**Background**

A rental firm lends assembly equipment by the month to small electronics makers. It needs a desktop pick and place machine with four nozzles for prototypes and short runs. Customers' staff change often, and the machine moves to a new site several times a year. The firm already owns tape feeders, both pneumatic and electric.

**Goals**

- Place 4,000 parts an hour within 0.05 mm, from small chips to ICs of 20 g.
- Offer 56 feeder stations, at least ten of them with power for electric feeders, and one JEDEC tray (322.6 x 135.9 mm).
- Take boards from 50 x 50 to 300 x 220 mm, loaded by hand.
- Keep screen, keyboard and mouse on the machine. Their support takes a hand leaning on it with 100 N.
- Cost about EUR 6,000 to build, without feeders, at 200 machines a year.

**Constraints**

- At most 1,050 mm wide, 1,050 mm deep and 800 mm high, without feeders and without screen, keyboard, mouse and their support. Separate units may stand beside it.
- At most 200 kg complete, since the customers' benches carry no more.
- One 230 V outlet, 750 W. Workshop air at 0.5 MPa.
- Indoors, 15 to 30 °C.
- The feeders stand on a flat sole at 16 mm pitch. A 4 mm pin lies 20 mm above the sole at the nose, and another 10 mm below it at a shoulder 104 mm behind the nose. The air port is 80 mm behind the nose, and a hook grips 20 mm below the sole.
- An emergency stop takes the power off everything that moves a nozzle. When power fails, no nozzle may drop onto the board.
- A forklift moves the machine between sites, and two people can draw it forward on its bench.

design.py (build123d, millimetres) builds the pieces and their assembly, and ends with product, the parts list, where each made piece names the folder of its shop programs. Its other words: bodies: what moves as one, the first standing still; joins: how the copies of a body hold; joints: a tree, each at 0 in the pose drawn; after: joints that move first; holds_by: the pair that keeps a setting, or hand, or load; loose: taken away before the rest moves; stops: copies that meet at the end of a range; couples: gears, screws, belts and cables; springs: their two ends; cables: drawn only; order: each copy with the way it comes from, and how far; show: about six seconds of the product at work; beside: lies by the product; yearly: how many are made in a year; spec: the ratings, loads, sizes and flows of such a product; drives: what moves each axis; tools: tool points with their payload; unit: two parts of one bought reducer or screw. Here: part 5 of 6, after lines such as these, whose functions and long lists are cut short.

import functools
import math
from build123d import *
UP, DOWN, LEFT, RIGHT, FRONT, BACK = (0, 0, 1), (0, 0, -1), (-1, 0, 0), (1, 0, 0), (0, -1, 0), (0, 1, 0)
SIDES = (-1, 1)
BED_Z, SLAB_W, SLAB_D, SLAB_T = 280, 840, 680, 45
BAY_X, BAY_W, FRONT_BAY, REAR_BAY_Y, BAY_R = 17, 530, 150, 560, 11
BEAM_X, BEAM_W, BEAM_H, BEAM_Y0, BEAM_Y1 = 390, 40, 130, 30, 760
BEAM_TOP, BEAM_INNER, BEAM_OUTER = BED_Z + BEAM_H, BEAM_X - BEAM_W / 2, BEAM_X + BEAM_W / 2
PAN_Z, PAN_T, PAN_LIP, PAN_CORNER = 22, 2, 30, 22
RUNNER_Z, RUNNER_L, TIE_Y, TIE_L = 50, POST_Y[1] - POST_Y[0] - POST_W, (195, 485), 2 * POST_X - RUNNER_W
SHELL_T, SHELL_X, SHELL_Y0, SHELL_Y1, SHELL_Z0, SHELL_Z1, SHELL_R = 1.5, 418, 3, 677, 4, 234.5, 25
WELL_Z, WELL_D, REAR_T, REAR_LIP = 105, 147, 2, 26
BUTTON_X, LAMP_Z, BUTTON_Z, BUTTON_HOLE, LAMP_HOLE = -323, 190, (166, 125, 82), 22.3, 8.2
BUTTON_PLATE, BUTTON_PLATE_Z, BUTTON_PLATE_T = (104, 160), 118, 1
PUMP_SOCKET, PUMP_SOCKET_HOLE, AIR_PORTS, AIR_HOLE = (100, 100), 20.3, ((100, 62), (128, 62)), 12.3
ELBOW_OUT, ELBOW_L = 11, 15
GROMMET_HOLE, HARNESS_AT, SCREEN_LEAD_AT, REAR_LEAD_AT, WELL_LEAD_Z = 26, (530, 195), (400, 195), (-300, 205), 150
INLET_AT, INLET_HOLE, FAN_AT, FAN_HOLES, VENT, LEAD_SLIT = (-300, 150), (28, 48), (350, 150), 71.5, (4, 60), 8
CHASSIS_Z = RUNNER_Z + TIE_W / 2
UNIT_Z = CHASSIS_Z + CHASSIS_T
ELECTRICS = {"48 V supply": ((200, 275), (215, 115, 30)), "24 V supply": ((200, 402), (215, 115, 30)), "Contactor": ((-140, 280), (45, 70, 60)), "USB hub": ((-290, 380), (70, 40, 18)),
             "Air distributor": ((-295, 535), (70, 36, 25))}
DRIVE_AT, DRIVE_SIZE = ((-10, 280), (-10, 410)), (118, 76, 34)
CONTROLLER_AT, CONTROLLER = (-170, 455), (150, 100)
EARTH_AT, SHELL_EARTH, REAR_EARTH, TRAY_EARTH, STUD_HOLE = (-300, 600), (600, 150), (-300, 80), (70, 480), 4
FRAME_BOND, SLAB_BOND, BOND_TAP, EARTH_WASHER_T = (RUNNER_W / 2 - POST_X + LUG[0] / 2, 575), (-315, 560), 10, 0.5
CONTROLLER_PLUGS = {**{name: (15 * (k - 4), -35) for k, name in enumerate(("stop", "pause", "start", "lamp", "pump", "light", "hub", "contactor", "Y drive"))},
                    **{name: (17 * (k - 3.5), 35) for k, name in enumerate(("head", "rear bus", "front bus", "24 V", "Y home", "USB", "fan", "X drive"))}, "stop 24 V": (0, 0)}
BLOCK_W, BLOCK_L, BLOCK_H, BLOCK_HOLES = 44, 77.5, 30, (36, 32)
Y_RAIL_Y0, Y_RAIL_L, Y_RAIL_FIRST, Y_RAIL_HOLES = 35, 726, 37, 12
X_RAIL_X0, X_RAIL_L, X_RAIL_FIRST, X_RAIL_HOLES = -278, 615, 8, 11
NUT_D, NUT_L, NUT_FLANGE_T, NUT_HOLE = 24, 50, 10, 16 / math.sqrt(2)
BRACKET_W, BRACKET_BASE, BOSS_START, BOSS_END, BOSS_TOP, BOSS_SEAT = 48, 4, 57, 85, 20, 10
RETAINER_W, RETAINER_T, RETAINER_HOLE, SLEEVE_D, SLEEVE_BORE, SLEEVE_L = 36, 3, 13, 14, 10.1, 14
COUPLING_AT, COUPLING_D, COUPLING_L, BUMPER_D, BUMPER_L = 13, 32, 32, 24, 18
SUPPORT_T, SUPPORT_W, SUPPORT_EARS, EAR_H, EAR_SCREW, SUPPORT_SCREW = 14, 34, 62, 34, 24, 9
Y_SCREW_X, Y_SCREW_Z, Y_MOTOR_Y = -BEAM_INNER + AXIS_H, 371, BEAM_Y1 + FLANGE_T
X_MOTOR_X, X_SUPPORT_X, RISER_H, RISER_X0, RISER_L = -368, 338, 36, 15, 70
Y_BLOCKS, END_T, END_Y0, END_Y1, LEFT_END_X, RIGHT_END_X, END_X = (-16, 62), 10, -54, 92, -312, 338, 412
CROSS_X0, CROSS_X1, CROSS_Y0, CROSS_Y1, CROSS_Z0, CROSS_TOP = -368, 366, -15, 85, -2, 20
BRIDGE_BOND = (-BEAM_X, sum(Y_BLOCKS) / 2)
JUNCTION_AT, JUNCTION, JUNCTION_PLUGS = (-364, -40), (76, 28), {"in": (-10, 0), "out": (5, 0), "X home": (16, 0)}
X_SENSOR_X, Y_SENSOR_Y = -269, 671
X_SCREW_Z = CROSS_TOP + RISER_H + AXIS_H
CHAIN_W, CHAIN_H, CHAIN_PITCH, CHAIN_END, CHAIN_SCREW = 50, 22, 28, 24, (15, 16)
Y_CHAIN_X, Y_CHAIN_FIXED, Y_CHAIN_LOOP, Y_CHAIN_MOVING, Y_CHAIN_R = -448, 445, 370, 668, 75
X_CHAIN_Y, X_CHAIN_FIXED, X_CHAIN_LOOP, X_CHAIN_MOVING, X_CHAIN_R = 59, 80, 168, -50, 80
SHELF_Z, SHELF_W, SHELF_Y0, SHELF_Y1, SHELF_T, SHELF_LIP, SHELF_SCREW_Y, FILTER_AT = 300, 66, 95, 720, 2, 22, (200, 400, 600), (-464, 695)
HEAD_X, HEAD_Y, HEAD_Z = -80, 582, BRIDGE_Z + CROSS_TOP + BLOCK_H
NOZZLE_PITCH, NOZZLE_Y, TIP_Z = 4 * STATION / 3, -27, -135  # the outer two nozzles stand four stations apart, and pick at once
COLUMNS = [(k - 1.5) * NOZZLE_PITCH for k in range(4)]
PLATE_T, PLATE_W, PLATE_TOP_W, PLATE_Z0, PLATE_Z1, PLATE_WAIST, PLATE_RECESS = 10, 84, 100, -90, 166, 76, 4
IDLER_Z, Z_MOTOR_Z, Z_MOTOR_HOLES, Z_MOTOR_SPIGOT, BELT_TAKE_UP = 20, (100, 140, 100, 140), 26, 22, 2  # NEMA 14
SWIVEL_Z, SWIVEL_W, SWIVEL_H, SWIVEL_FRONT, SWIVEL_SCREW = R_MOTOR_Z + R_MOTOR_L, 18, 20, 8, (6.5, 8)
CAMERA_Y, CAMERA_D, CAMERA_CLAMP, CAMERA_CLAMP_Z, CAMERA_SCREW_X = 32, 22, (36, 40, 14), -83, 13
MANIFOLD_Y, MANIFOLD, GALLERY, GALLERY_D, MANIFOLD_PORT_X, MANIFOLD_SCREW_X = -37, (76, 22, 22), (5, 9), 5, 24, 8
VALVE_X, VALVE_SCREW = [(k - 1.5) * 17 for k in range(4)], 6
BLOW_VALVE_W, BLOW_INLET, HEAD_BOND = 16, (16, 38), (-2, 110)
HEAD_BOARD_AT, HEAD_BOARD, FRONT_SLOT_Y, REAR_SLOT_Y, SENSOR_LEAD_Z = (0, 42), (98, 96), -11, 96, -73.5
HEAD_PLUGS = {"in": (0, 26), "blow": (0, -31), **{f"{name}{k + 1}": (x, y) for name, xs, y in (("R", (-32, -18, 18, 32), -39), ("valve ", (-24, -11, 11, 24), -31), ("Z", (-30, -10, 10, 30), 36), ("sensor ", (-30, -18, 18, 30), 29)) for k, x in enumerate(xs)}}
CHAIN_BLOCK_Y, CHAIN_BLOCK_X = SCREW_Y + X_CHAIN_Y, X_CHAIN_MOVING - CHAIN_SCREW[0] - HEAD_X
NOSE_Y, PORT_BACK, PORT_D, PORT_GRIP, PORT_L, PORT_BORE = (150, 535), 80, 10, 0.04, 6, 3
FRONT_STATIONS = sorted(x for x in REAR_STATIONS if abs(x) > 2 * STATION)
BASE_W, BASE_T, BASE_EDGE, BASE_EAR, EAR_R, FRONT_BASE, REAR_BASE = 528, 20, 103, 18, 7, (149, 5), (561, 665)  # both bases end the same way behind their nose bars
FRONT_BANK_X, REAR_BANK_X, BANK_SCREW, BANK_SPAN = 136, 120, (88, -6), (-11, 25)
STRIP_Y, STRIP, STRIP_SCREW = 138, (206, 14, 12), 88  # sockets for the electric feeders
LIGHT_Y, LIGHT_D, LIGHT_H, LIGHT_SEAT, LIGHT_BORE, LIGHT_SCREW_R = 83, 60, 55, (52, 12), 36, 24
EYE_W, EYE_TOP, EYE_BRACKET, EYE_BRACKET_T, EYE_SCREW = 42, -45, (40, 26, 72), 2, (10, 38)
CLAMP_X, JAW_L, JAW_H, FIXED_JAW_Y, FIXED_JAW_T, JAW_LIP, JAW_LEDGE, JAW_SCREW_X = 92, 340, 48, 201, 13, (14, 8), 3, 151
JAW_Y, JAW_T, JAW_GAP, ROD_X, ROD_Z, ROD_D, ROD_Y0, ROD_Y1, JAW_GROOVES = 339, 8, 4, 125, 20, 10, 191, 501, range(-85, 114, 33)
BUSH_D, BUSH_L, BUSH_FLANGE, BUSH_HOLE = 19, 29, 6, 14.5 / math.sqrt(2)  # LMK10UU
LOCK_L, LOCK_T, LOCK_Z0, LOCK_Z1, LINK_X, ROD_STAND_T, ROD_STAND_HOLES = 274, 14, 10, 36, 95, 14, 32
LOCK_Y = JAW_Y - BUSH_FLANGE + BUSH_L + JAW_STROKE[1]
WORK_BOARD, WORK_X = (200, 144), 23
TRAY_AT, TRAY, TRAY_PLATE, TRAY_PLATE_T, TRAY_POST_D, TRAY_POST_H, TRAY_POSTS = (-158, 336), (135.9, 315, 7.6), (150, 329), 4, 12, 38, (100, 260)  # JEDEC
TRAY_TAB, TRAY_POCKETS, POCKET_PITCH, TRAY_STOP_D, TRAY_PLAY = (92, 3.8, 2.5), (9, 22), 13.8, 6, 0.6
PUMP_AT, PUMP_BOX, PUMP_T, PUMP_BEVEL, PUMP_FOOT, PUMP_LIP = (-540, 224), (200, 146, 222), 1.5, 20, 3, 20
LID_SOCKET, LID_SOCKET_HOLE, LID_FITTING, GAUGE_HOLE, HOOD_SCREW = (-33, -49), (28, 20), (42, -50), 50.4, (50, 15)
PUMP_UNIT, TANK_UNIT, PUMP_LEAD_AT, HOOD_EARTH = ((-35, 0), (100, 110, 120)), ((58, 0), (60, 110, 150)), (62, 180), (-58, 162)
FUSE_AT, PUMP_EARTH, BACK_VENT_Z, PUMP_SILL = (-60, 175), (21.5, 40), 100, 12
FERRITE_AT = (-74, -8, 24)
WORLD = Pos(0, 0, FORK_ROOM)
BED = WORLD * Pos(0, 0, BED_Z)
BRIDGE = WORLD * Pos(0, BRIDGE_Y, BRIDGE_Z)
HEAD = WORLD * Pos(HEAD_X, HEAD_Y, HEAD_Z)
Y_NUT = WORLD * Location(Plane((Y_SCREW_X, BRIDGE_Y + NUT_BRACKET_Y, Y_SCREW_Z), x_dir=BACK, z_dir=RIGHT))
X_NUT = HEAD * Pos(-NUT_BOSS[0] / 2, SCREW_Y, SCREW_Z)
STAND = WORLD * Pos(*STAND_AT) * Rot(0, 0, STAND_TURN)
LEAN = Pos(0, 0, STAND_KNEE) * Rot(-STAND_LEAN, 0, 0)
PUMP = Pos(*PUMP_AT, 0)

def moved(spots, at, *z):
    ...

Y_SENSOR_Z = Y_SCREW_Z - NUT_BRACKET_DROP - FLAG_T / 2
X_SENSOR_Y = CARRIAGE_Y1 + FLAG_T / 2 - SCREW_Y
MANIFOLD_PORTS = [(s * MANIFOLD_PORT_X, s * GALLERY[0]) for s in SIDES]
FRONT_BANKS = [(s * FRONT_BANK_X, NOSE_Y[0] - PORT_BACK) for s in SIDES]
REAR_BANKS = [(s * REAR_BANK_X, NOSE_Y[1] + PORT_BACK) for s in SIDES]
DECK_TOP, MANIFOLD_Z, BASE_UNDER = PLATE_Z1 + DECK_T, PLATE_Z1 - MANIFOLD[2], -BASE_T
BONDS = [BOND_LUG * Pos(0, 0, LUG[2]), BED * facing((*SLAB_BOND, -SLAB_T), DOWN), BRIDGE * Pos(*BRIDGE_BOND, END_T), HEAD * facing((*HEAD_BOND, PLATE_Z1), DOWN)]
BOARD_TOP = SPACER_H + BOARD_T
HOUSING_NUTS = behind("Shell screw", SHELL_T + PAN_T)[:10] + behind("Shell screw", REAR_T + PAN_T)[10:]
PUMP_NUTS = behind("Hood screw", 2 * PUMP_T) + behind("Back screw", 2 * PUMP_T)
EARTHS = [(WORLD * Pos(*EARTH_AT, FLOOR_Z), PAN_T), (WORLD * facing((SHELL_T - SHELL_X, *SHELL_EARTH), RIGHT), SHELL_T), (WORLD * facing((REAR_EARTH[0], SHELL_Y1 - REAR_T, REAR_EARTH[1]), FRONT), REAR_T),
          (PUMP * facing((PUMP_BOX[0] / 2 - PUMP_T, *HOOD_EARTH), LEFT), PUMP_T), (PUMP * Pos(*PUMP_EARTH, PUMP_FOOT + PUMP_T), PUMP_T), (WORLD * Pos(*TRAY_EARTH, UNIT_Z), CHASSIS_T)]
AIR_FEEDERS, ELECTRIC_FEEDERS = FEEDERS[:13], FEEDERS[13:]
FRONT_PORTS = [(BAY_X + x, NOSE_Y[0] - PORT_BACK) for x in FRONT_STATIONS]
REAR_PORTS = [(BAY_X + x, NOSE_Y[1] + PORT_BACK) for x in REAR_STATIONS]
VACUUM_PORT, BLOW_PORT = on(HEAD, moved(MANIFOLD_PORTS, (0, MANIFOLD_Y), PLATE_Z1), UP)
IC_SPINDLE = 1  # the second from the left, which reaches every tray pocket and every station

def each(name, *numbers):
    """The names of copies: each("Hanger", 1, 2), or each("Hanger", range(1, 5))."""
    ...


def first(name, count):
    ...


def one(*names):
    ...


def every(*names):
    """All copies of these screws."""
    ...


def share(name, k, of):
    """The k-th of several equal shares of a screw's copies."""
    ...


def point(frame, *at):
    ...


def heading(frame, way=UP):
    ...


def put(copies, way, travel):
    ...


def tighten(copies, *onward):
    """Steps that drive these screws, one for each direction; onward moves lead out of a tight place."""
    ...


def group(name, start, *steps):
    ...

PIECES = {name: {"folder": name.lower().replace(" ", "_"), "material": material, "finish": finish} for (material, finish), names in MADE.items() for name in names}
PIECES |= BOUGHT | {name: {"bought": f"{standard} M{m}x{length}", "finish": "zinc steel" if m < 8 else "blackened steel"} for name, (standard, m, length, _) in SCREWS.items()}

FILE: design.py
NOZZLES, TIPS = (1, 2, 3, 4), first("Nozzle", 3)
TIPS.insert(IC_SPINDLE, "IC nozzle-1")
BLOCK_END = BOSS_END + RETAINER_T + BUMPER_L
Y_RANGE = [BEAM_Y0 + SUPPORT_T + BUMPER_L - (Y_NUT.position.Y - NUT_FLANGE_T), Y_MOTOR_Y - BLOCK_END - (Y_NUT.position.Y + NUT_L - NUT_FLANGE_T)]
X_RANGE = [X_MOTOR_X + BLOCK_END - (X_NUT.position.X - NUT_FLANGE_T), X_SUPPORT_X - BUMPER_L - (X_NUT.position.X + NUT_L - NUT_FLANGE_T)]
JAW_RANGE = [FIXED_JAW_Y - (JAW_Y - BUSH_FLANGE - 2.2), ROD_Y1 - ROD_STAND_T - LOCK_Y - LOCK_T]
BELT_LEAD = 40  # mm a turn


def spindle_body(axis, k):
    return each("Fixed inner ring", 2 * k - 1, 2 * k) + [f"{name}-{k}" for name in ("Floating inner ring", "Screw clip", "Bearing sleeve", "Lock nut", "Coupling", "Axis motor shaft")] + one(f"{axis} ball screw")


BODIES = {
    "frame": one("Slab"),
    "Y screw": spindle_body("Y", 1),
    "bridge": one("Bridge beam", "Left end plate", "Right end plate", "Riser", "Nut bracket", "Y ball nut", "X rail", "X support", "Junction board", "Home flag", "X chain") + first("Rail block", 4) + each("Rail cap", range(25, 36))
    + [f"{name}-2" for name in ("Drive bracket", "Floating outer ring", "Bearing retainer", "Axis motor", "Home sensor")] + each("Fixed outer ring", 3, 4) + each("Bumper", 3, 4) + first("Board spacer", 2) + first("Block washer", 16)
    + first("Block pin", 2) + first("Bridge dowel", 3) + ["Bond screw-3", "Earth washer-9"]
    + every("X rail screw", "Block screw", "Bridge screw", "Riser screw", "X support screw", "Nut bracket screw", "Junction screw", "Bridge chain screw") + share("Nut screw", 0, 2) + share("Flag screw", 0, 2)
    + [c for name in ("Bracket screw", "Boss screw", "Retainer screw", "Motor screw", "Sensor screw") for c in share(name, 1, 2)],
    "X screw": spindle_body("X", 2),
    "head": one("Carriage", "X ball nut", "Head plate", "Camera clamp", "Head camera", "Deck", "Chain block", "Manifold", "Head board", "Head cover") + ["Rail block-5", "Home flag-2"]
    + [c for name in ("Head dowel", "Slide stop", "Short belt", "Long belt") for c in first(name, 2)] + [c for name in ("Z rail", "Z motor", "Idler hub", "Z sensor", "Nozzle valve", "Slide spring") for c in first(name, 4)]
    + one("Feed fitting", "Blow valve") + ["Bond screw-4", "Earth washer-10"] + each("Spring post", range(5, 9)) + each("Board spacer", range(3, 7)) + share("Nut screw", 1, 2) + share("Flag screw", 1, 2)
    + every("Head chain screw", "Carriage screw", "Head screw", "Z rail screw", "Stop screw", "Z motor screw", "Idler screw", "Z sensor screw", "Camera clamp screw", "Camera set screw", "Deck screw", "Manifold screw",
            "Gallery plug", "Valve screw", "Head board screw", "Cover screw"),
    "clamp": one("Lock bar") + first("Thumb screw", 2) + first("Jaw spring", 2),
    "jaw": one("Moving jaw") + first("Jaw link", 2) + first("Link washer", 2) + first("Ball bush", 2) + every("Bush screw", "Link screw"),
    "board": one("Work board"),
}
for n in NOZZLES:
    BODIES[f"slide {n}"] = ([f"{name}-{n}" for name in ("Slide", "Z block", "Belt clamp", "R motor", "Swivel block", "Spindle seal", "Push fitting", "Spring post")]
                            + [c for name in ("Slide screw", "R motor screw", "Swivel screw", "Belt clamp screw") for c in share(name, n - 1, 4)])
    BODIES[f"nozzle {n}"] = [f"{name}-{n}" for name in ("Spindle", "Nozzle holder", "Nozzle seal", "Holder set screw")] + [TIPS[n - 1]]
    BODIES[f"pulley {n}"] = [f"{name}-{n}" for name in ("Z motor shaft", "Pulley", "Pulley set screw")]
    BODIES[f"idler {n}"] = [f"Idler-{n}"]
BELTS = ["Short belt-1", "Long belt-1", "Short belt-2", "Long belt-2"]
EARTHED = one("Floor pan", "Shell", "Rear panel", "Pump hood", "Pump chassis", "Electrics tray")
REAR_NUTS, PAN_NUTS = each("Housing nut", 4, 5, 9, 10), each("Housing nut", 1, 2, 3, 6, 7, 8, 11, 12)

JOINS = (
    [[f"Frame post-{n}", other, "weld"] for n in range(1, 5) for other in (f"Frame pad-{n}", f"Frame pad-{n + 4}", f"Frame runner-{(n + 1) // 2}")]  # MIG fillets
    + [[tie, runner, "weld"] for tie in first("Frame tie", 2) for runner in first("Frame runner", 2)]
    + [[f"Fork bar-{n}", f"Frame tie-{n}", "weld"] for n in (1, 2)]
    + [[lug, tube, "weld"] for lug, tube in zip(first("Tray lug", 5), each("Frame tie", 2, 2) + each("Frame runner", 1, 2, 1))]
    + [["Well-1", "Shell-1", "weld"], ["Well-2", "Rear panel-1", "weld"], ["Pump back-1", "Pump hood-1", "weld"], ["Pump front-1", "Pump hood-1", "weld"]]  # TIG stitches from inside
    + [[part, "Stand post-1", "weld"] for part in one("Stand arm") + first("Desk bearer", 2)] + [["Stand arm-1", "Wall plate-1", "weld"]]
    + [[part, sheet, "press"] for parts, sheet in ((PAN_NUTS, "Floor pan-1"), (REAR_NUTS, "Rear panel-1"), (first("Pump box nut", 6), "Pump chassis-1"), (first("Standoff", 6), "Electrics tray-1")) for part in parts]
    + [[stud, sheet, "press"] for stud, sheet in zip(first("Earth stud", 6), EARTHED)]  # all self-clinching; the coat is masked round each stud
    + [[pin, "Slab-1", "press"] for pin in first("Beam dowel", 4)] + [[pin, "Carriage-1", "press"] for pin in first("Head dowel", 2)]
    + [[pin, "Left end plate-1", "press"] for pin in first("Block pin", 2) + first("Bridge dowel", 2)] + [["Bridge dowel-3", "Right end plate-1", "press"]]
    + [[f"Rail cap-{n + 1}", ("Y rail-1", "Y rail-2", "X rail-1")[n // Y_RAIL_HOLES], "press"] for n in range(2 * Y_RAIL_HOLES + X_RAIL_HOLES)]
    + [[f"Port bush-{n + 1}", "Front base-1" if n < len(FRONT_PORTS) else "Rear base-1", "press"] for n in range(len(FRONT_PORTS + REAR_PORTS))]
    + [[f"Port seal-{n + 1}", f"Port bush-{n + 1}", "press"] for n in range(len(FRONT_PORTS + REAR_PORTS))]  # the ring is 0.2 larger than its seat
    + [[bumper, seat, "press"] for bumper, seat in zip(first("Bumper", 4), ("Bearing retainer-1", "Y support-1", "Bearing retainer-2", "X support-1"))]
    + [["Floating outer ring-1", "Y support-1", "press"], ["Floating outer ring-2", "X support-1", "press"]]
    + [[f"Coupling-{k}", shaft, "clamp"] for k, axis in ((1, "Y"), (2, "X")) for shaft in (f"Axis motor shaft-{k}", f"{axis} ball screw-1")]
    + [[f"Nozzle seal-{n}", f"Nozzle holder-{n}", "press"] for n in NOZZLES]  # the squeezed O-ring's friction, which two fingers overcome
    + [[f"Rod stand-{n}", f"Guide rod-{n}", "clamp"] for n in (1, 2)]
    + [[feeder, "Front base-1", "snap"] for feeder in first("Air feeder", 13) + first("Electric feeder", 13)]  # a sprung hook that the feeder's own lever opens
    + [["Mains inlet-1", "Rear panel-1", "snap"], ["Pump inlet-1", "Pump hood-1", "snap"], ["Ring light-1", "Light housing-1", "glue"], ["IC tray-1", "Tray plate-1", "rests"]]
    + [[foot, "Pump chassis-1", "glue"] for foot in first("Rubber foot", 4)]
)


def ball_screw_steps(axis, k, toward_motor):
    """The screw goes through its nut's housing; the two supports then go onto its ends, and each is tightened with the nut run up to it, which lines it up with the rail."""
    away = [-v for v in toward_motor]
    return [
        put(one(f"{axis} ball screw", f"{axis} ball nut"), away if axis == "Y" else toward_motor, 760), *tighten(share("Nut screw", k - 1, 2)),
        group(f"{axis} fixed end", [f"Drive bracket-{k}"], *[put([f"Fixed inner ring-{n}", f"Fixed outer ring-{n}"], away, 20) for n in (2 * k - 1, 2 * k)],
              put([f"Bearing retainer-{k}"], away, 10), *tighten(share("Retainer screw", k - 1, 2)), put([f"Bumper-{2 * k - 1}"], away, 10)),
        put([f"@{axis} fixed end"], toward_motor, 110), *tighten(share("Bracket screw", k - 1, 2) + share("Boss screw", k - 1, 2), [60, 0, 0] if axis == "Y" else [0, 0, 40], [0, 140, 0]),
        group(f"{axis} floating end", one(f"{axis} support"), put([f"Floating inner ring-{k}", f"Floating outer ring-{k}"], away, 10), put([f"Bumper-{2 * k}"], toward_motor, 10)),
        put([f"@{axis} floating end"], away, 45), *tighten(every(f"{axis} support screw")), put([f"Screw clip-{k}"], DOWN if axis == "Y" else FRONT, 15),
        put([f"Bearing sleeve-{k}"], toward_motor, 75), put([f"Lock nut-{k}"], toward_motor, 60), put([f"Coupling-{k}"], toward_motor, 50),
        put([f"Axis motor-{k}", f"Axis motor shaft-{k}"], toward_motor, 30), *tighten(share("Motor screw", k - 1, 2)),
    ]


def belt_steps(n):
    """Pulley and idler go on together, inside their belt; the motor is then drawn up in its slots to tension it."""
    return [
        group(f"belt unit {n}", [f"{name}-{n}" for name in ("Pulley", "Idler", "Idler hub")], {"put": [BELTS[n - 1]], "in_place": "wound"}),
        put([f"Z motor-{n}", f"Z motor shaft-{n}"], BACK, 30), put([f"@belt unit {n}"], FRONT, 20),
        *tighten([f"Pulley set screw-{n}", f"Idler screw-{n}"] + share("Z motor screw", n - 1, 4)),
    ]


def slide_steps(n):
    return [
        group(f"slide unit {n}", [f"Slide-{n}"], {"put": [f"R motor-{n}", f"Spindle-{n}"], "path": [[0, 0, 26], [0, -40, 0]]}, *tighten(share("R motor screw", n - 1, 4)),
              put([f"Nozzle holder-{n}"], DOWN, 15), *tighten([f"Holder set screw-{n}"]), group(f"nozzle unit {n}", [TIPS[n - 1]], put([f"Nozzle seal-{n}"], UP, 8)), put([f"@nozzle unit {n}"], DOWN, 12),
              put([f"Spindle seal-{n}"], UP, 12), put([f"Swivel block-{n}"], UP, 12),
              *tighten(share("Swivel screw", n - 1, 4)), put([f"Push fitting-{n}"], UP, 6), put([f"Spring post-{n}"], FRONT, 6)),
        put([f"@slide unit {n}"], FRONT, 30), *tighten(share("Slide screw", n - 1, 4)), put([f"Belt clamp-{n}"], FRONT, 20), *tighten(share("Belt clamp screw", n - 1, 4)),
    ]


def hanger_steps(side):
    """A feeder base goes into its bay with the hangers on it."""
    screws = share("Hanger screw", side, 2)
    return [put(each("Hanger", 2 * side + 1, 2 * side + 2), UP, 10), *tighten(screws[2:6])], tighten(screws[:2] + screws[6:])


def earth_steps(n):
    inward = heading(EARTHS[n - 1][0])
    return [put([f"Earth stud-{n}"], [0.0 - v for v in inward], 15), put([f"Earth washer-{n}"], inward, 15), put([f"Earth nut-{n}"], inward, 15)]


def bond_steps(n):
    return [put([f"Earth washer-{len(EARTHS) + n}"], heading(BONDS[n - 1]), 5), *tighten([f"Bond screw-{n}"])]


def clinch(nuts, places):
    return [put([nut], heading(places[int(nut.rsplit("-", 1)[1]) - 1]), 5) for nut in nuts]


ORDER = [
    {"put": one("Floor pan")}, *earth_steps(1), *clinch(PAN_NUTS, HOUSING_NUTS),
    group("welded frame", ["Frame runner-1"], put(["Frame post-1"], FRONT, 20), put(["Frame post-2"], BACK, 20), put(first("Frame tie", 2), RIGHT, 20), put(["Frame runner-2"], RIGHT, 20),
          put(["Frame post-3"], FRONT, 20), put(["Frame post-4"], BACK, 20), put(first("Fork bar", 2), DOWN, 10), put(first("Frame pad", 4), DOWN, 10), put(each("Frame pad", range(5, 9)), UP, 10), put(first("Tray lug", 5), UP, 10)),
    put(["@welded frame"], UP, 40), *bond_steps(1),
    *[step for n in range(1, 5) for step in (group(f"foot {n}", [f"Levelling foot-{n}"], put([f"Foot nut-{n}"], UP, 80), put([f"Foot sleeve-{n}"], UP, 75)), put([f"@foot {n}"], DOWN, 20))],
    group("front shell", one("Shell"), put(["Well-1"], BACK, 20), *earth_steps(2), put(one("Button plate"), FRONT, 10), put(first("Push button", 2) + one("Stop button", "Lamp"), FRONT, 50), put(first("Button nut", 3) + one("Lamp nut"), BACK, 50),
          put(one("Pump socket") + first("Elbow union", 2), LEFT, 20), put(one("Socket nut") + first("Union nut", 2), RIGHT, 20), put(["Grommet-1"], BACK, 10), put(["Grommet-3"], LEFT, 10), put(["Grommet-4"], RIGHT, 10)),
    put(["@front shell"], UP, 260), put(first("Handle", 2), FRONT, 10), {"put": first("Handle backing", 2), "path": [[0, 160, 0], [0, 0, 230]]},
    *tighten(every("Handle screw"), [0, 140, 0], [0, 0, 230]),
    group("electrics", one("Electrics tray"), put(first("Standoff", 6), DOWN, 12), *earth_steps(6), put(one(*ELECTRICS, "Controller board") + first("Axis drive", 2), UP, 20), *tighten(every("Unit screw", "Controller screw"))),
    {"put": ["@electrics"], "path": [[0, 22, 0], [0, 0, 200]]}, *tighten(every("Lug screw")),  # all leads and tubes of the base are plugged now, from above
    group("bed", one("Slab"), *bond_steps(2), put(first("Beam dowel", 4), UP, 15), put(one("Left beam", "Right beam"), UP, 20), *tighten(every("Beam bolt"))),
    put(["@bed"], UP, 30), put(first("Slab washer", 4), UP, 10), *tighten(every("Slab bolt")),
    group("front stations", one("Front base"), put(first("Port bush", 26) + one("Light housing"), UP, 10), put(first("Port seal", 26), UP, 5), *tighten(every("Light screw")), put(one("Ring light"), UP, 15),
          put(first("Front valve bank", 2) + one("Camera bracket", "Socket strip"), DOWN, 10), *tighten(share("Bank screw", 0, 2) + every("Camera bracket screw", "Strip screw")), put(one("Up camera"), DOWN, 80), *tighten(every("Up camera screw")), *hanger_steps(0)[0]),
    put(["@front stations"], UP, 110), *hanger_steps(0)[1],
    group("rear stations", one("Rear base"), put(each("Port bush", range(27, 57)), UP, 10), put(each("Port seal", range(27, 57)), UP, 5), put(first("Rear valve bank", 2), DOWN, 10), *tighten(share("Bank screw", 1, 2)), *hanger_steps(1)[0]),
    put(["@rear stations"], UP, 70), *hanger_steps(1)[1], put(first("Nose bar", 2), UP, 40), *tighten(every("Nose bar screw")),
    group("rear wall", one("Rear panel"), put(["Well-2"], FRONT, 20), *earth_steps(3), *clinch(REAR_NUTS, HOUSING_NUTS),
          put(one("Mains inlet") + ["Grommet-5"], BACK, 45), put(one("Fan") + ["Grommet-2"], FRONT, 20), *tighten(every("Fan screw"))),
    {"put": ["@rear wall"], "path": [[0, 0, -15], [0, 170, 0]]}, *tighten(every("Shell screw")),
    group("sliding jaw", one("Moving jaw"), put(first("Ball bush", 2), FRONT, 30), *tighten(every("Bush screw")), put(first("Jaw link", 2), BACK, 10), put(first("Jaw spring", 2), BACK, 35),
          put(one("Lock bar"), BACK, 20), put(first("Link washer", 2), BACK, 5), *tighten(every("Link screw"))),
    group("board clamp", one("Fixed jaw"), put(first("Guide rod", 2), BACK, 15), put(["@sliding jaw"], BACK, 170), put(first("Rod stand", 2), BACK, 20), put(first("Thumb screw", 2), UP, 15)),
    put(["@board clamp"], UP, 60), put(one("Mark post") + first("Tray post", 4), UP, 60), put(one("Tray plate"), UP, 20), *tighten(every("Jaw screw", "Mark screw", "Rod stand screw", "Tray screw")), put(first("Tray stop", 8), UP, 5),
    put(first("Y rail", 2), UP, 20), *tighten(every("Y rail screw")), put(first("Rail cap", 24), UP, 5), put(each("Rail block", 1, 3), BACK, 180), put(each("Rail block", 2, 4), BACK, 100),
    put(["Home sensor-1"], RIGHT, 10), *tighten(share("Sensor screw", 0, 2)),
    group("shelf", one("Chain shelf"), put(one("Air filter") + ["Grommet-6"], UP, 15), put(["Union nut-4"], DOWN, 15)), put(["@shelf"], LEFT, 20), *tighten(every("Shelf screw")),
    group("right end", one("Right end plate"), put(["Bridge dowel-3"], UP, 12)),
    group("bridge unit", one("Left end plate"), put(first("Block pin", 2) + first("Bridge dowel", 2), UP, 18), *bond_steps(3), put(one("Nut bracket"), DOWN, 10), *tighten(every("Nut bracket screw")), put(["Home flag-1"], DOWN, 10), *tighten(share("Flag screw", 0, 2)),
          put(one("Bridge beam"), UP, 20), put(["@right end"], DOWN, 25), *tighten(every("Bridge screw")), put(one("X rail") + ["Home sensor-2"], UP, 20), *tighten(every("X rail screw") + share("Sensor screw", 1, 2)),
          put(each("Rail cap", range(25, 36)), UP, 5), put(["Rail block-5"], RIGHT, 470), put(one("Carriage", "Riser"), UP, 20), *tighten(every("Carriage screw", "Riser screw")),
          put(first("Head dowel", 2), FRONT, 12), put(["Home flag-2"], BACK, 10), *tighten(share("Flag screw", 1, 2))),
    {"put": ["@bridge unit"], "path": [[0, -20, 0], [0, 0, 120]]}, put(first("Block washer", 16), UP, 5), *tighten(every("Block screw")), put(first("Board spacer", 2), UP, 10), put(one("Junction board"), UP, 20), *tighten(every("Junction screw")),
    *ball_screw_steps("Y", 1, BACK), put(one("Y chain"), LEFT, 70), *tighten(every("Shelf chain screw"), [0, 0, 25], [-70, 0, 0]), put(first("Chain nut", 2), DOWN, 10), *tighten(share("Bridge chain screw", 0, 2)),
    group("valve block", one("Manifold"), *tighten(every("Gallery plug")), put(first("Nozzle valve", 4), DOWN, 10), *tighten(every("Valve screw"))),
    group("deck unit", one("Deck"), put(["@valve block"], DOWN, 10), put(each("Spring post", range(5, 9)), DOWN, 6), *tighten(every("Manifold screw")), put(one("Feed fitting", "Blow valve"), UP, 15), *bond_steps(4)),
    group("head unit", one("Head plate"), put(one("Camera clamp"), BACK, 30), *tighten(every("Camera clamp screw")), put(one("Head camera"), DOWN, 50), *tighten(every("Camera set screw")),
          put(first("Z rail", 4) + first("Z sensor", 4) + ["Slide stop-1"], FRONT, 10), *tighten(every("Z rail screw", "Z sensor screw") + share("Stop screw", 0, 2)), put(first("Z block", 4), UP, 35),
          put(["Slide stop-2"], FRONT, 20), *tighten(share("Stop screw", 1, 2)), *[step for n in NOZZLES[::2] + NOZZLES[1::2] for step in belt_steps(n)], *[step for n in NOZZLES for step in slide_steps(n)],
          put(["@deck unit"], UP, 70), *tighten(every("Deck screw")), put(first("Slide spring", 4), FRONT, 2), put(each("Board spacer", range(3, 7)), UP, 10), put(one("Head board"), UP, 10), *tighten(every("Head board screw"))),
    put(["@head unit"], FRONT, 60), *tighten(every("Head screw")), *ball_screw_steps("X", 2, LEFT),
    put(one("X chain"), BACK, 70), put(one("Chain block"), BACK, 60), *tighten(every("Head chain screw")), *tighten(share("Bridge chain screw", 1, 2), [0, 0, 25], [0, 70, 0]),
    put(one("Head cover"), FRONT, 170), *tighten(every("Cover screw")),
    group("welded stand", one("Stand post"), put(one("Stand arm"), heading(STAND, BACK), 20), put(one("Wall plate"), LEFT, 10), put(first("Desk bearer", 2), heading(STAND, FRONT), 20)),
    put(["@welded stand"], RIGHT, 30), *tighten(every("Stand bolt")),
    put(one("Keyboard shelf"), UP, 10), put(every("Desk screw"), DOWN, 30), put(one("Shelf hanger"), DOWN, 30), put(share("Mouse shelf screw", 0, 2), DOWN, 100),
    put(one("Mouse shelf"), heading(STAND, FRONT), 100), *tighten(share("Mouse shelf screw", 1, 2)),
    put(one("Computer", "Screen glass"), heading(STAND * LEAN, FRONT), 30), *tighten(every("VESA screw")), put(one("Ferrite"), heading(STAND, LEFT), 200),
    group("lid", one("Pump hood"), put(one("Pump back", "Pump front"), DOWN, 10), *earth_steps(4), put(one("Vacuum gauge", "Pump inlet", "Air union"), UP, 30), put(["Gauge nut-1", "Union nut-3"], DOWN, 30),
          put(["Handle-3"], UP, 10), *tighten(every("Lid handle screw")), put(["Grommet-7", "Fuse holder-1"], BACK, 35), put(["Union nut-5"], FRONT, 30)),
    group("pump box", one("Pump chassis"), *clinch(first("Pump box nut", 6), PUMP_NUTS), *earth_steps(5), put(one("Vacuum pump", "Vacuum tank"), UP, 220), *tighten(every("Pump screw")), put(first("Rubber foot", 4), DOWN, 5),
          put(["@lid"], UP, 230), *tighten(every("Hood screw", "Back screw"))),
    put(["@pump box"], LEFT, 50),

    *[put([f"{name}-{n}" for name in names], FRONT, 180) for names in (("Air feeder", "Feeder spool", "Air reel holder"), ("Electric feeder", "Tape guide", "Feeder keypad", "Feeder handle", "Electric reel holder")) for n in range(1, 14)],
    put(one("IC tray", "Work board"), UP, 15),
]


def over(x, y):
    """Joint values that bring the middle of the nozzle row over a point of the bed."""
    return {"X": x - HEAD_X, "Y": y - HEAD_Y - NOZZLE_Y}


def dip(z, *nozzles):
    return [{"move": {f"Z{n}": z for n in nozzles}, "seconds": 0.35}, {"move": {f"Z{n}": 0 for n in nozzles}, "seconds": 0.35}]


PICK_Y, PICK_Z, PLACE_Z = NOSE_Y[0] - 20, BED_Z + 52.5 - HEAD_Z - TIP_Z, BED_Z + JAW_H + 0.5 - HEAD_Z - TIP_Z
LEFT_POCKET, TRAY_PICK_Z = (TRAY_AT[0] - (TRAY_POCKETS[0] - 1) / 2 * POCKET_PITCH, TRAY_AT[1] + POCKET_PITCH / 2), BED_Z + TRAY_POST_H + TRAY_PLATE_T + 7 - HEAD_Z - TIP_Z
SHOW = [
    {"move": over(LEFT_POCKET[0] - COLUMNS[IC_SPINDLE], LEFT_POCKET[1]), "seconds": 0.6}, *dip(TRAY_PICK_Z, NOZZLES[IC_SPINDLE]),
    {"move": over(BAY_X + FRONT_STATIONS[4] - COLUMNS[0], PICK_Y), "seconds": 0.6}, *dip(PICK_Z, 1, 4),
    {"move": over(BAY_X + FRONT_STATIONS[23] - COLUMNS[2], PICK_Y), "seconds": 0.8}, *dip(PICK_Z, 3),
    {"move": over(BAY_X, LIGHT_Y), "seconds": 0.5}, {"move": {"R1": 180, "R2": -90, "R3": 90, "R4": -180}, "seconds": 0.5},
    {"move": over(WORK_X - 40, 240), "seconds": 0.5}, *dip(PLACE_Z, 1, 2), {"move": over(WORK_X + 40, 300), "seconds": 0.3}, *dip(PLACE_Z, 3, 4),
    {"move": {"X": 0, "Y": 0, "R1": 0, "R2": 0, "R3": 0, "R4": 0}, "seconds": 0.8},
]

# ---------------------------------------------------------------- cables and tubes
# 230 V, 3.3 A: rear inlet (switch, fuse, filter) to both supplies. The pump box has its own inlet and a 2 A fuse in the live wire. A splitter lead, packed with the machine, feeds both inlets from one outlet.
# Earth: inlet to the stud in the floor pan; from there to shell, rear panel, frame, slab and the tray's stud; from that to each supply's earth terminal, and through the chains to bridge and head.
# In the pump box: inlet, hood, chassis, pump. Each lug lies under a toothed washer on bare metal. Threads and screw seats are masked, so that feeder bases, clamp, tray plate and slides drain static through their screws.
# 48 V, 7 A: 48 V supply, contactor, two axis drives (6 A each); each drive has a motor lead (4 A) and an encoder lead, Y by the rear wall, X through the Y chain.
# 24 V, 9.9 A of the supply's 14.6: computer 1.7 A, and controller board 8.2 A behind its 10 A fuse. The board feeds fan, ring light, lamp, contactor, pump relay and Y home sensor (0.35 A), the USB hub (0.5 A),
# and by a fuse each the head (3 A), the rear bus (30 valves, 1.25 A) and the front bus (26 valves and the socket strip, into which each electric feeder's lead is plugged, 3.1 A).
# Stop: the button's two closed contacts lie in series with the contactor's coil. The contactor cuts the 48 V and, by a pole of its own, the 24 V that the controller board sends through it to the fuses of head and buses (7.4 A). The gantry has no other guard.
# Head, 24 V 3 A and RS-485: controller, Y chain, junction board (X home sensor), X chain, head board; that has eight stepper drivers (Z 0.8 A at 16 microsteps, R 0.5 A at 64), five valve switches, and inputs for four home sensors and four vacuum switches.
# 5 V: the hub makes its own, 0.5 A a port, for both cameras (0.3 A each); its other leads, to computer and controller, carry data only.
# Air, 0.5 MPa from the workshop's line: union on the pump box, distributor, feeder valve banks, and by the regulator, at 5 kPa, to the blow valve. Vacuum, -80 kPa: pump, tank, both chains, manifold, valves, swivel blocks, spindles.
# A nozzle whose valve is off lies on the blow-off gallery, which the blow valve vents; that valve opens only for a puff of 20 ms as a part is set down.
# On each board, plugs that are alike have one pin-out, and every RS-485 plug of controller and head board has a TVS array behind it.
LIVE_WIRE, NEUTRAL_WIRE = "#6b4226 plastic", "#2a56b0 plastic"
BLACK_LEAD, GREY_LEAD, RED_LEAD, EARTH_LEAD, AIR_TUBE, VACUUM_TUBE, BEND_RATIO = "black rubber", "#77797d plastic", "#b3141f plastic", "#7fb239 plastic", "#2f8fdc plastic", "#1c1c1e plastic", 3.4
EARTH_LANE, EARTH_LIFT = 6, 4.5
VALVE_PAIR, HUB_PAIR = -3, -2  # from the middle of a plug to that of its pins 1 and 2: JST PH with five pins, JST VH with three
SWITCH_PAIR, SWITCH_LANE = 1, 2  # a vacuum switch's wires go to pins 3 and 4 of its valve's plug, beside the solenoid's


def run(body, frame, *corners):
    """Corners (x, y, z), or (x, y, z, radius), that a body carries."""
    return [(body, (frame * Pos(*c[:3])).position, *c[3:]) for c in corners]


def fixed(*corners):
    return run("frame", WORLD, *corners)


def cable(d, finish, corners):
    """A lead that runs straight between its corners and rounds each of them."""
    ways = [(b[1] - a[1]).normalized() for a, b in zip(corners, corners[1:])]
    through = [(*corners[0][:2], ways[0])]
    for (body, at, *radius), before, after in zip(corners[1:], ways, ways[1:]):
        lead = (radius[0] if radius else BEND_RATIO * d) * math.tan(math.radians(before.get_angle(after)) / 2)
        through += [(body, at - before * lead, before), (body, at + after * lead, after)]
    through.append((*corners[-1][:2], ways[-1]))
    kept = [b for a, b in zip([None] + through, through) if a is None or (b[1] - a[1]).length > 0.5]
    return {"d": d, "finish": finish, "through": [[body, [round(v, 2) for v in at], [round(v, 4) for v in way]] for body, at, way in kept]}


def twin(lead):
    """Two wires side by side along a lead's way: out and back, or a pair for each of a stepper's coils."""
    d = round(0.6 * lead["d"], 1)
    return [{"d": d, "finish": finish, "through": [[body, [round(v + 0.36 * s * d, 2) for v in at], way] for body, at, way in lead["through"]]} for s, finish in zip(SIDES, (RED_LEAD, BLACK_LEAD))]


def rise(at, z):
    """Straight up from a terminal."""
    return fixed(at, (*at[:2], z))


def arch(d, finish, a, b, z):
    return cable(d, finish, rise(a, z) + rise(b, z)[::-1])


def terminal(at, size, y):
    return at[0] - size[0] / 2 + 6, at[1] + y, UNIT_Z + size[2] / 2


def on_top(name, x, y):
    (x0, y0), size = ELECTRICS[name]
    return x0 + x, y0 + y, UNIT_Z + size[2]


def controller(name, aside=0):
    (x, y), = moved([CONTROLLER_PLUGS[name]], CONTROLLER_AT)
    return x + aside, y, UNIT_Z + BOARD_TOP


def junction(name, z):
    (x, y), = moved([JUNCTION_PLUGS[name]], JUNCTION_AT)
    return run("bridge", BRIDGE, (x, y, z), (x, y, END_T + BOARD_TOP))


def head_board(name, z=DECK_TOP + 28, aside=0):
    (x, y), = moved([HEAD_PLUGS[name]], HEAD_BOARD_AT)
    return run("head", HEAD, (x + aside, y, z), (x + aside, y, DECK_TOP + BOARD_TOP))


def lane(k):
    """A lead's place in the grommets, and across the Y chain; the earth lead lies in the middle."""
    r = 0 if k == EARTH_LANE else 6.8
    return r * math.cos(math.radians(60 * k + 20)), r * math.sin(math.radians(60 * k + 20)), Y_CHAIN_X + (16.5, -3.3, -16.5, -9.9, 3.3, 9.9, 0)[k]


def to_shelf(k, start):
    """From a terminal inside the housing out through the left wall."""
    across, along, _ = lane(k)
    y, z = HARNESS_AT[0] + along, HARNESS_AT[1] + across
    return rise(start, z) + fixed((-370, y, z), (Y_CHAIN_X + across, y, z))


def y_chain(k):
    x, r = lane(k)[2], Y_CHAIN_R - EARTH_LIFT * (k == EARTH_LANE)
    low, tip = SHELF_Z + CHAIN_H / 2 + Y_CHAIN_R - r, Y_CHAIN_LOOP - r
    return fixed((x, Y_CHAIN_FIXED + 30, low), (x, tip, low, r), (x, tip, low + 2 * r, r)) + run("bridge", WORLD, (x, Y_CHAIN_MOVING, low + 2 * r))


def to_bridge(k, start):
    across, along, _ = lane(k)
    return to_shelf(k, start) + fixed((Y_CHAIN_X + across, HARNESS_AT[0] + along, SHELF_Z + 20)) + y_chain(k)


def bridge_turn(k, y):
    return run("bridge", BRIDGE, (lane(k)[2], y, END_T + CHAIN_H / 2))


def x_chain(y):
    low, tip = CROSS_TOP + CHAIN_H / 2, X_CHAIN_LOOP + X_CHAIN_R
    y, top = X_CHAIN_Y + y, low + 2 * X_CHAIN_R
    return run("bridge", BRIDGE, (tip, y, low, X_CHAIN_R), (tip, y, top, X_CHAIN_R)) + run("head", BRIDGE, (X_CHAIN_MOVING + 10, y, top))


def across_bridge(k, y, back):
    """From the Y chain's end, round behind the X motor and along the beam."""
    z = CROSS_TOP + CHAIN_H / 2
    return bridge_turn(k, back) + run("bridge", BRIDGE, (-385, back, z), (-300, X_CHAIN_Y + y, z)) + x_chain(y)


def onto_deck(y, z):
    return run("head", HEAD, (-22, CHAIN_BLOCK_Y + y, X_CHAIN_TOP), (-22, CHAIN_BLOCK_Y + y, z))


def to_manifold(y, z):
    (x, port_y), = moved(MANIFOLD_PORTS[:1], (0, MANIFOLD_Y))
    return onto_deck(y, z) + run("head", HEAD, (x, port_y, z), (x, port_y, PLATE_Z1 + 5))


def to_blow_valve(y):
    return onto_deck(y, PLATE_Z1 + BLOW_INLET[1]) + run("head", BLOW_PORT, (0, 60, BLOW_INLET[1]), (0, BLOW_INLET[0] - 10, BLOW_INLET[1]))


def coiled(n, d, start, top, bottom, phase, end):
    """A lead wound in two open turns, which stretch as the slide goes down."""
    x, turns, r = COLUMNS[n - 1], 8, 6.5
    drop, angles = (top - bottom) / turns, [phase + math.pi / 2 * k for k in range(turns + 1)]
    ways = [Vector(-r * math.sin(a), r * math.cos(a), -2 * drop / math.pi).normalized() for a in angles]
    coil = [["head" if k == 0 else f"slide {n}", point(HEAD, x + r * math.cos(a), -42 + r * math.sin(a), top - drop * k), [round(v, 4) for v in way]] for k, (a, way) in enumerate(zip(angles, ways))]
    return start | {"d": d, "through": start["through"] + coil + end["through"]}


def valve_pair(n, x, top, pins, lane=0):
    """Two wires from a nozzle valve up through the deck to its plug."""
    way = [(x, y + lane, z - lane) for y, z in ((-20, 130), (-20, 150), (FRONT_SLOT_Y, 160), (FRONT_SLOT_Y, top))]
    return twin(cable(1.6, GREY_LEAD, run("head", HEAD, (x, MANIFOLD_Y + 10, way[0][2]), *way) + head_board(f"valve {n}", top - lane, pins)))


def head_leads(n):
    x, valve, side, slide = COLUMNS[n - 1], VALVE_X[n - 1], math.copysign(1, COLUMNS[n - 1]), f"slide {n}"
    top, beside, plug_x = DECK_TOP + 26, side * (39 + 3 * (n in (1, 4))), HEAD_PLUGS[f"sensor {n}"][0]
    motor_x = HEAD_PLUGS[f"Z{n}"][0] * 0.8
    return [
        *twin(cable(2.5, GREY_LEAD, run("head", HEAD, (x, PLATE_T + 34, Z_MOTOR_Z[n - 1]), (x, 62, Z_MOTOR_Z[n - 1]), (motor_x, REAR_SLOT_Y, PLATE_Z1 - 14), (motor_x, REAR_SLOT_Y, top + 4)) + head_board(f"Z{n}", top + 4))),
        cable(1.6, GREY_LEAD, run("head", HEAD, (x, 0, SENSOR_LEAD_Z), (x, 17, SENSOR_LEAD_Z), (x, 17, -56), (beside, 17, -20), (beside, 17, 64), (beside, 70, 64), (plug_x, REAR_SLOT_Y, 110), (plug_x, REAR_SLOT_Y, top + 8)) + head_board(f"sensor {n}", top + 8)),
        *valve_pair(n, valve - 3 * side, top + 4, VALVE_PAIR),
        *valve_pair(n, valve - 3 * side, top + 2, SWITCH_PAIR, SWITCH_LANE),
        *twin(coiled(n, 2, cable(2, GREY_LEAD, head_board(f"R{n}", top)[::-1] + run("head", HEAD, (x + 6 * side, FRONT_SLOT_Y, top), (x + 6 * side, FRONT_SLOT_Y, 160), (x + 6 * side, -21, 148), (x + 6 * side, -21, 112))), 84, -4, math.pi / 2,
                     cable(2, GREY_LEAD, run(slide, HEAD, (x, -44, -30), (x, -44, -66), (x, NOZZLE_Y - 10, -66))))),
        coiled(n, 4, cable(4, AIR_TUBE, run("head", HEAD, (valve, MANIFOLD_Y, MANIFOLD_Z - 32), (valve, MANIFOLD_Y, MANIFOLD_Z - 39))), 80, 6, -math.pi / 2,
               cable(4, AIR_TUBE, run(slide, HEAD, (x, NOZZLE_Y, SWIVEL_Z + SWIVEL_H + 15), (x, NOZZLE_Y, SWIVEL_Z + SWIVEL_H + 5)))),
    ]


def to_well(rear, start, x, z):
    """From a terminal inside the housing through a well's grommet."""
    y = SHELL_Y1 - REAR_T - WELL_D - 35 if rear else SHELL_Y0 + SHELL_T + WELL_D + 35
    return rise(start, WELL_LEAD_Z + z) + fixed(*[(start[0], y - 20, WELL_LEAD_Z + z)] * (rear and start[1] > y), (BAY_X + x, y, WELL_LEAD_Z + z))


def bank_leads(rear, d, finish, start, x, port):
    """To the left valve bank of a bay, and from that to the right one."""
    way, z = (1 if rear else -1), BED_Z - BASE_T - 5
    face = (REAR_BANKS if rear else FRONT_BANKS)[0][1] - BANK_SPAN[1] * way
    y = face - 21 * way
    return [cable(d, finish, to_well(rear, start, x, 4) + fixed((BAY_X + x, y, WELL_LEAD_Z + 4) if rear else (BAY_X + x, 126, WELL_LEAD_Z + 4), (BAY_X - port, y, z - 45), (BAY_X - port, y, z), (BAY_X - port, face, z))),
            cable(d, finish, fixed((BAY_X - port - 10, face, z), (BAY_X - port - 10, y, z), (BAY_X - port - 10, y, z - 42), (BAY_X + port + 10, y - 8 * way, z - 42), (BAY_X + port + 10, y, z), (BAY_X + port + 10, face, z)))]


def to_rear(start, x, z):
    """From a terminal inside the housing out through the rear wall."""
    return rise(start, REAR_LEAD_AT[1] + z) + fixed((REAR_LEAD_AT[0] + x, 470, REAR_LEAD_AT[1] + z))


def y_motor_lead(d, pin, x, y):
    z = REAR_LEAD_AT[1] - 3
    return cable(d, BLACK_LEAD, to_rear(terminal(DRIVE_AT[0], DRIVE_SIZE, pin), x, -3) + fixed((REAR_LEAD_AT[0] + x, 720, z), (Y_SCREW_X, y, z + 60), (Y_SCREW_X, y, Y_SCREW_Z - 28)))


def x_motor_lead(k, d, pin, x):
    return cable(d, BLACK_LEAD, to_bridge(k, terminal(DRIVE_AT[1], DRIVE_SIZE, pin)) + bridge_turn(k, 78) + run("bridge", BRIDGE, (x, 78, X_SCREW_Z), (x, 28, X_SCREW_Z)))


def computer_lead(start, y, *last):
    out = SCREEN_LEAD_AT[0] + y
    return cable(4.5, BLACK_LEAD, rise(start, SCREEN_LEAD_AT[1]) + fixed((340, out, SCREEN_LEAD_AT[1]), (455 + y, out, SCREEN_LEAD_AT[1])) + run("frame", STAND, (-215, 12 + y, -75), *last))


def from_pump_box(start, x, z, end):
    """Out through the box's rear grommet and forward between box and housing to an elbow."""
    x, z, gap = PUMP_LEAD_AT[0] + x, PUMP_LEAD_AT[1] + z, -SHELL_X - ELBOW_OUT
    slope = [(gap, end[0] + run_ * math.sqrt(0.5), end[1] + run_ * math.sqrt(0.5)) for run_ in (60, end[2])]
    return run("frame", PUMP, *start, (x, 25, z), (x, 100, z)) + fixed((gap, PUMP_AT[1] + 100, z + end[1] - 62), (gap, 250, z + end[1] - 62), *slope)


def behind_button(name, z, depth):
    return cable(3, GREY_LEAD, fixed((BUTTON_X, SHELL_Y0 - BUTTON_PLATE_T + depth, z), (BUTTON_X, 120, z)) + rise(controller(name), z)[::-1])


def feeder_lead(feeder):
    """It hangs in a loop from the feeder's belly to its socket."""
    y = STRIP_Y - NOSE_Y[0]
    return cable(4, BLACK_LEAD, run("frame", feeder, (0, -190, -50), (0, -190, -95), (0, y, -95), (0, y, BASE_UNDER - STRIP[2] + 4)))


def from_pan_stud(x, y, *corners):
    """An earth lead that leaves the floor pan's stud on this side."""
    return cable(3, EARTH_LEAD, fixed((EARTH_AT[0] + x, EARTH_AT[1] + y, LUG_Z), *corners))


def tray_stud(x, y):
    return TRAY_EARTH[0] + x, TRAY_EARTH[1] + y, CHASSIS_Z + 12


def from_elbow(k, z):
    y, low = AIR_PORTS[k]
    return fixed((10 - SHELL_X, y, low), (-378, y, low), (-378, y, z))


X_CHAIN_TOP, LUG_Z, STRIP_END = 2 * X_CHAIN_R + CHAIN_H / 2 - BLOCK_H, PAN_Z + 9, BAY_X + FRONT_BANK_X + STRIP[0] / 2
SUPPLY_48, SUPPLY_24, INLET_BACK = ELECTRICS["48 V supply"], ELECTRICS["24 V supply"], SHELL_Y1 - 40
PUMP_TOP, TANK_TOP, EYE_Z = PUMP_FOOT + PUMP_T + PUMP_UNIT[1][2], PUMP_FOOT + PUMP_T + TANK_UNIT[1][2], BED_Z + BASE_UNDER + EYE_TOP
CABLES = [
    cable(7, BLACK_LEAD, fixed((INLET_AT[0], INLET_BACK, 165), (INLET_AT[0], SUPPLY_24[0][1] + 36, 165)) + rise(terminal(*SUPPLY_24, 36), 165)[::-1]),
    arch(7, BLACK_LEAD, terminal(*SUPPLY_24, 24), terminal(*SUPPLY_48, 42), 133),
    cable(3, EARTH_LEAD, run("frame", PUMP, (LID_SOCKET[0] + 8, LID_SOCKET[1], PUMP_BOX[2] - 24), (LID_SOCKET[0] + 8, LID_SOCKET[1], HOOD_EARTH[1]), (50, *HOOD_EARTH), (PUMP_BOX[0] / 2 - 12, *HOOD_EARTH))),
    cable(3, EARTH_LEAD, run("frame", PUMP, (PUMP_BOX[0] / 2 - 8, HOOD_EARTH[0] + 2, HOOD_EARTH[1]), (PUMP_BOX[0] / 2 - 8, PUMP_EARTH[1], HOOD_EARTH[1]), (*PUMP_EARTH, HOOD_EARTH[1]), (*PUMP_EARTH, PUMP_FOOT + 12))),
    cable(3, EARTH_LEAD, fixed((INLET_AT[0], INLET_BACK, 135)) + rise((*EARTH_AT, PAN_Z + 12), 135)[::-1]),
    from_pan_stud(-2, 0, (-325, EARTH_AT[1], LUG_Z), (-325, *SHELL_EARTH), (12 - SHELL_X, *SHELL_EARTH)),
    from_pan_stud(0, 2, (EARTH_AT[0], 630, LUG_Z), (REAR_EARTH[0], 630, REAR_EARTH[1]), (REAR_EARTH[0], SHELL_Y1 - 12, REAR_EARTH[1])),
    from_pan_stud(0, -2, (EARTH_AT[0], FRAME_BOND[1], LUG_Z), (EARTH_AT[0], FRAME_BOND[1], 75), (*FRAME_BOND, 75), (*FRAME_BOND, RUNNER_Z + 2.7)),
    from_pan_stud(1.4, -1.4, (-280, 580, LUG_Z), (-280, 580, 120), (*SLAB_BOND, 150), (*SLAB_BOND, BED_Z - SLAB_T - 2.7)),
    from_pan_stud(2, 0, (-240, EARTH_AT[1], LUG_Z), (-240, EARTH_AT[1], 90), (TRAY_EARTH[0], 540, 90), (*TRAY_EARTH, 90), tray_stud(0, 0)),
    arch(3, EARTH_LEAD, tray_stud(1, 0), terminal(*SUPPLY_24, 46), 100), arch(3, EARTH_LEAD, tray_stud(0, -1), terminal(*SUPPLY_48, 30), 108),
    cable(3, EARTH_LEAD, to_bridge(EARTH_LANE, tray_stud(-1, 0)) + run("bridge", BRIDGE, *[(x, y, END_T + CHAIN_H / 2 - EARTH_LIFT) for x, y in ((Y_CHAIN_X, 62), (BRIDGE_BOND[0], 62))], (BRIDGE_BOND[0], BRIDGE_BOND[1] + 3, END_T + 2))),
    cable(3, EARTH_LEAD, run("bridge", BRIDGE, (*BRIDGE_BOND, END_T + 2.7), (*BRIDGE_BOND, 26), (-350, X_CHAIN_Y - 17.5, 26), (-300, X_CHAIN_Y - 17.5, CROSS_TOP + CHAIN_H / 2)) + x_chain(-17.5)
          + run("head", HEAD, (HEAD_BOND[0], CHAIN_BLOCK_Y - 17.5, X_CHAIN_TOP), (HEAD_BOND[0], CHAIN_BLOCK_Y - 17.5, PLATE_Z1 - 2.7))),
    cable(3, EARTH_LEAD, run("frame", PUMP, *[(PUMP_EARTH[0], PUMP_EARTH[1] - 1.5, z) for z in (PUMP_FOOT + 12, 138)], (-35, -42, 138), (-35, -42, PUMP_TOP))),
    arch(5, GREY_LEAD, terminal(*SUPPLY_48, -40), on_top("Contactor", 12, -25), 148),
    *[arch(5, GREY_LEAD, on_top("Contactor", x, 25), terminal(at, DRIVE_SIZE, 26), z) for x, at, z in ((0, DRIVE_AT[0], 152), (12, DRIVE_AT[1], 142))],
    arch(3, GREY_LEAD, controller("contactor"), on_top("Contactor", -12, -25), 138),
    arch(5, GREY_LEAD, controller("stop 24 V"), on_top("Contactor", -12, 25), 140),
    arch(5, GREY_LEAD, terminal(*SUPPLY_24, -36), controller("24 V"), 114),
    *[arch(4, GREY_LEAD, controller(f"{axis} drive"), terminal(at, DRIVE_SIZE, -26), 104) for axis, at in zip("YX", DRIVE_AT)],
    arch(4.5, BLACK_LEAD, controller("USB"), on_top("USB hub", -22, -10), 108), *twin(arch(3, GREY_LEAD, controller("hub", HUB_PAIR), on_top("USB hub", 0, 10), 96)),
    *[behind_button(name, z, depth) for name, z, depth in zip(("start", "pause", "stop", "lamp"), (*BUTTON_Z, LAMP_Z), (30, 30, 45, 16))],
    *twin(cable(3, GREY_LEAD, rise(controller("fan"), 132) + fixed((FAN_AT[0] - 38, 500, 132), (FAN_AT[0] - 39, SHELL_Y1 - REAR_T - 25, 132)))),
    y_motor_lead(6, 8, -5, Y_MOTOR_Y + 60), y_motor_lead(5, -8, 4, Y_MOTOR_Y + 84), x_motor_lead(3, 6, 8, X_MOTOR_X - 66), x_motor_lead(2, 5, -8, X_MOTOR_X - 88),
    cable(3, GREY_LEAD, to_rear(controller("Y home"), 0, 6) + fixed((REAR_LEAD_AT[0], 700, REAR_LEAD_AT[1] + 6), (1.5 - BEAM_INNER, 706, 300), (2 - BEAM_INNER, 706, Y_SENSOR_Z), (2 - BEAM_INNER, Y_SENSOR_Y + 12.5, Y_SENSOR_Z))),
    cable(6, BLACK_LEAD, to_bridge(0, controller("head")) + bridge_turn(0, 75) + run("bridge", BRIDGE, (-388, 75, 40), (-388, 5, 42)) + junction("in", 44)),
    cable(6, BLACK_LEAD, junction("out", 42)[::-1] + run("bridge", BRIDGE, (-378, -14, 42, 14), (-378, X_CHAIN_Y - 12, 34), (-300, X_CHAIN_Y - 12, 31)) + x_chain(-12) + onto_deck(-12, DECK_TOP + 32) + head_board("in", DECK_TOP + 32)),
    cable(3, GREY_LEAD, run("bridge", BRIDGE, (X_SENSOR_X - 12.5, X_SENSOR_Y + 3, CROSS_TOP + 2), (-320, X_SENSOR_Y + 3, 30), (-366, X_SENSOR_Y + 3, 32), (-366, -20, 34)) + junction("X home", 34)),
    cable(4.5, BLACK_LEAD, to_bridge(5, on_top("USB hub", -22, 10)) + across_bridge(5, 13, 104) + run("head", HEAD, (-20, CHAIN_BLOCK_Y + 13, X_CHAIN_TOP), (-20, CHAIN_BLOCK_Y + 13, 68), (0, CAMERA_Y + 3, 68), (0, CAMERA_Y + 3, CAMERA_CLAMP_Z + 32))),
    cable(4.5, BLACK_LEAD, to_well(False, on_top("USB hub", 0, -10), 0, -6) + fixed((BAY_X, LIGHT_Y, WELL_LEAD_Z - 6), (BAY_X, LIGHT_Y, EYE_Z - 30))),
    *twin(cable(2, GREY_LEAD, to_well(False, controller("light"), 7, -4) + fixed((BAY_X + 7, 125, WELL_LEAD_Z - 4), (BAY_X + 28, LIGHT_Y, 175), (BAY_X + 28, LIGHT_Y, 247), (BAY_X + 16.5, LIGHT_Y, 257), (BAY_X + 16.5, LIGHT_Y, BED_Z + 42), (BAY_X + 19.5, LIGHT_Y, BED_Z + 45)))),
    *[lead for rear, name, y in ((False, "front bus", -8), (True, "rear bus", 8)) for lead in bank_leads(rear, 5, GREY_LEAD, controller(name), -4.5, 90) + bank_leads(rear, 6, AIR_TUBE, on_top("Air distributor", 20, y), 3.5, 55)],
    cable(4, GREY_LEAD, run("frame", BED, *[(STRIP_END + x, y, BASE_UNDER - 5) for x, y in ((0, 72), (18, 72), (18, STRIP_Y), (0, STRIP_Y))])), *[feeder_lead(feeder) for feeder in ELECTRIC_FEEDERS],
    computer_lead(terminal(*SUPPLY_24, -22), -4, (-185, -8, 10), (-135, -8, 35), (-90, -8, FERRITE_AT[2]), (-36, -8, FERRITE_AT[2]), (-14, -17, 49)),
    computer_lead(on_top("USB hub", 22, 0), 4, (-190, 50, -70), (-110, 50, 20), (-100, 44, 60), (-100, 24, 76)),
    cable(5, BLACK_LEAD, from_pump_box([(-10, -30, PUMP_TOP), (-10, -30, PUMP_LEAD_AT[1] + 6)], 0, 6, (*PUMP_SOCKET, 16))),
    cable(3, GREY_LEAD, fixed((16 - SHELL_X, *PUMP_SOCKET), (-330, *PUMP_SOCKET)) + rise(controller("pump"), PUMP_SOCKET[1])[::-1]),
    cable(3, LIVE_WIRE, run("frame", PUMP, (LID_SOCKET[0] - 8, LID_SOCKET[1], PUMP_BOX[2] - 24), (LID_SOCKET[0] - 8, LID_SOCKET[1], FUSE_AT[1]), (FUSE_AT[0], 10, FUSE_AT[1]), (FUSE_AT[0], PUMP_BOX[1] / 2 - 30, FUSE_AT[1]))),
    cable(3, LIVE_WIRE, run("frame", PUMP, (FUSE_AT[0], 52, FUSE_AT[1] - 6), (FUSE_AT[0], 52, 145), (FUSE_AT[0], -20, 145), (FUSE_AT[0], -20, PUMP_TOP))),
    cable(3, NEUTRAL_WIRE, run("frame", PUMP, (*LID_SOCKET, PUMP_BOX[2] - 24), (*LID_SOCKET, 160), (-50, -30, 145), (-50, -30, PUMP_TOP))),
    cable(6, VACUUM_TUBE, run("frame", PUMP, (-30, -8, PUMP_TOP), (-30, -8, 146), (10, 0, 146), (TANK_UNIT[0][0] - 30, 0, 130))),
    cable(4, VACUUM_TUBE, run("frame", PUMP, (0, 0, PUMP_BOX[2] - 24), (0, 0, 178), (TANK_UNIT[0][0] - 8, 0, 178), (TANK_UNIT[0][0] - 8, 0, TANK_TOP))),
    cable(6, VACUUM_TUBE, from_pump_box([(TANK_UNIT[0][0] + 4, -8, TANK_TOP), (TANK_UNIT[0][0] + 4, -8, PUMP_LEAD_AT[1] - 3)], -5, -3, (*AIR_PORTS[0], 6))),
    cable(6, VACUUM_TUBE, from_pump_box([(*LID_FITTING, PUMP_BOX[2] - 10), (*LID_FITTING, PUMP_LEAD_AT[1] - 3)], 5, -3, (*AIR_PORTS[1], 6))),
    cable(6, AIR_TUBE, from_elbow(1, 110) + rise(on_top("Air distributor", -24, -8), 110)[::-1]),
    cable(6, AIR_TUBE, to_shelf(1, on_top("Air distributor", -24, 8))[:-1] + fixed((Y_CHAIN_X, HARNESS_AT[0] + lane(1)[1], HARNESS_AT[1] + lane(1)[0]), (*FILTER_AT, 245), (*FILTER_AT, SHELF_Z - 12))),
    cable(6, AIR_TUBE, fixed((FILTER_AT[0], FILTER_AT[1] - 10, SHELF_Z + CHAIN_H / 2), (FILTER_AT[0], 640, SHELF_Z + CHAIN_H / 2), (Y_CHAIN_X - 20, 530, SHELF_Z + CHAIN_H / 2)) + y_chain(1) + across_bridge(1, 5, 120) + to_blow_valve(5)),
    cable(6, AIR_TUBE, from_elbow(0, HARNESS_AT[1] + lane(4)[0]) + to_bridge(4, (0, 0, 0))[2:] + across_bridge(4, -3, 112) + to_manifold(-3, DECK_TOP + 33)),
    *twin(cable(1.6, GREY_LEAD, run("head", BLOW_PORT, (-BLOW_VALVE_W / 2, 0, 30), (-MANIFOLD_PORT_X, 0, 30)) + head_board("blow", PLATE_Z1 + 30))),
    *[lead for n in NOZZLES for lead in head_leads(n)],
]

product = {
    "name": "Four-head desktop pick and place machine",
    "yearly": 200,
    "pieces": PIECES,
    "bodies": BODIES,
    "joins": JOINS,
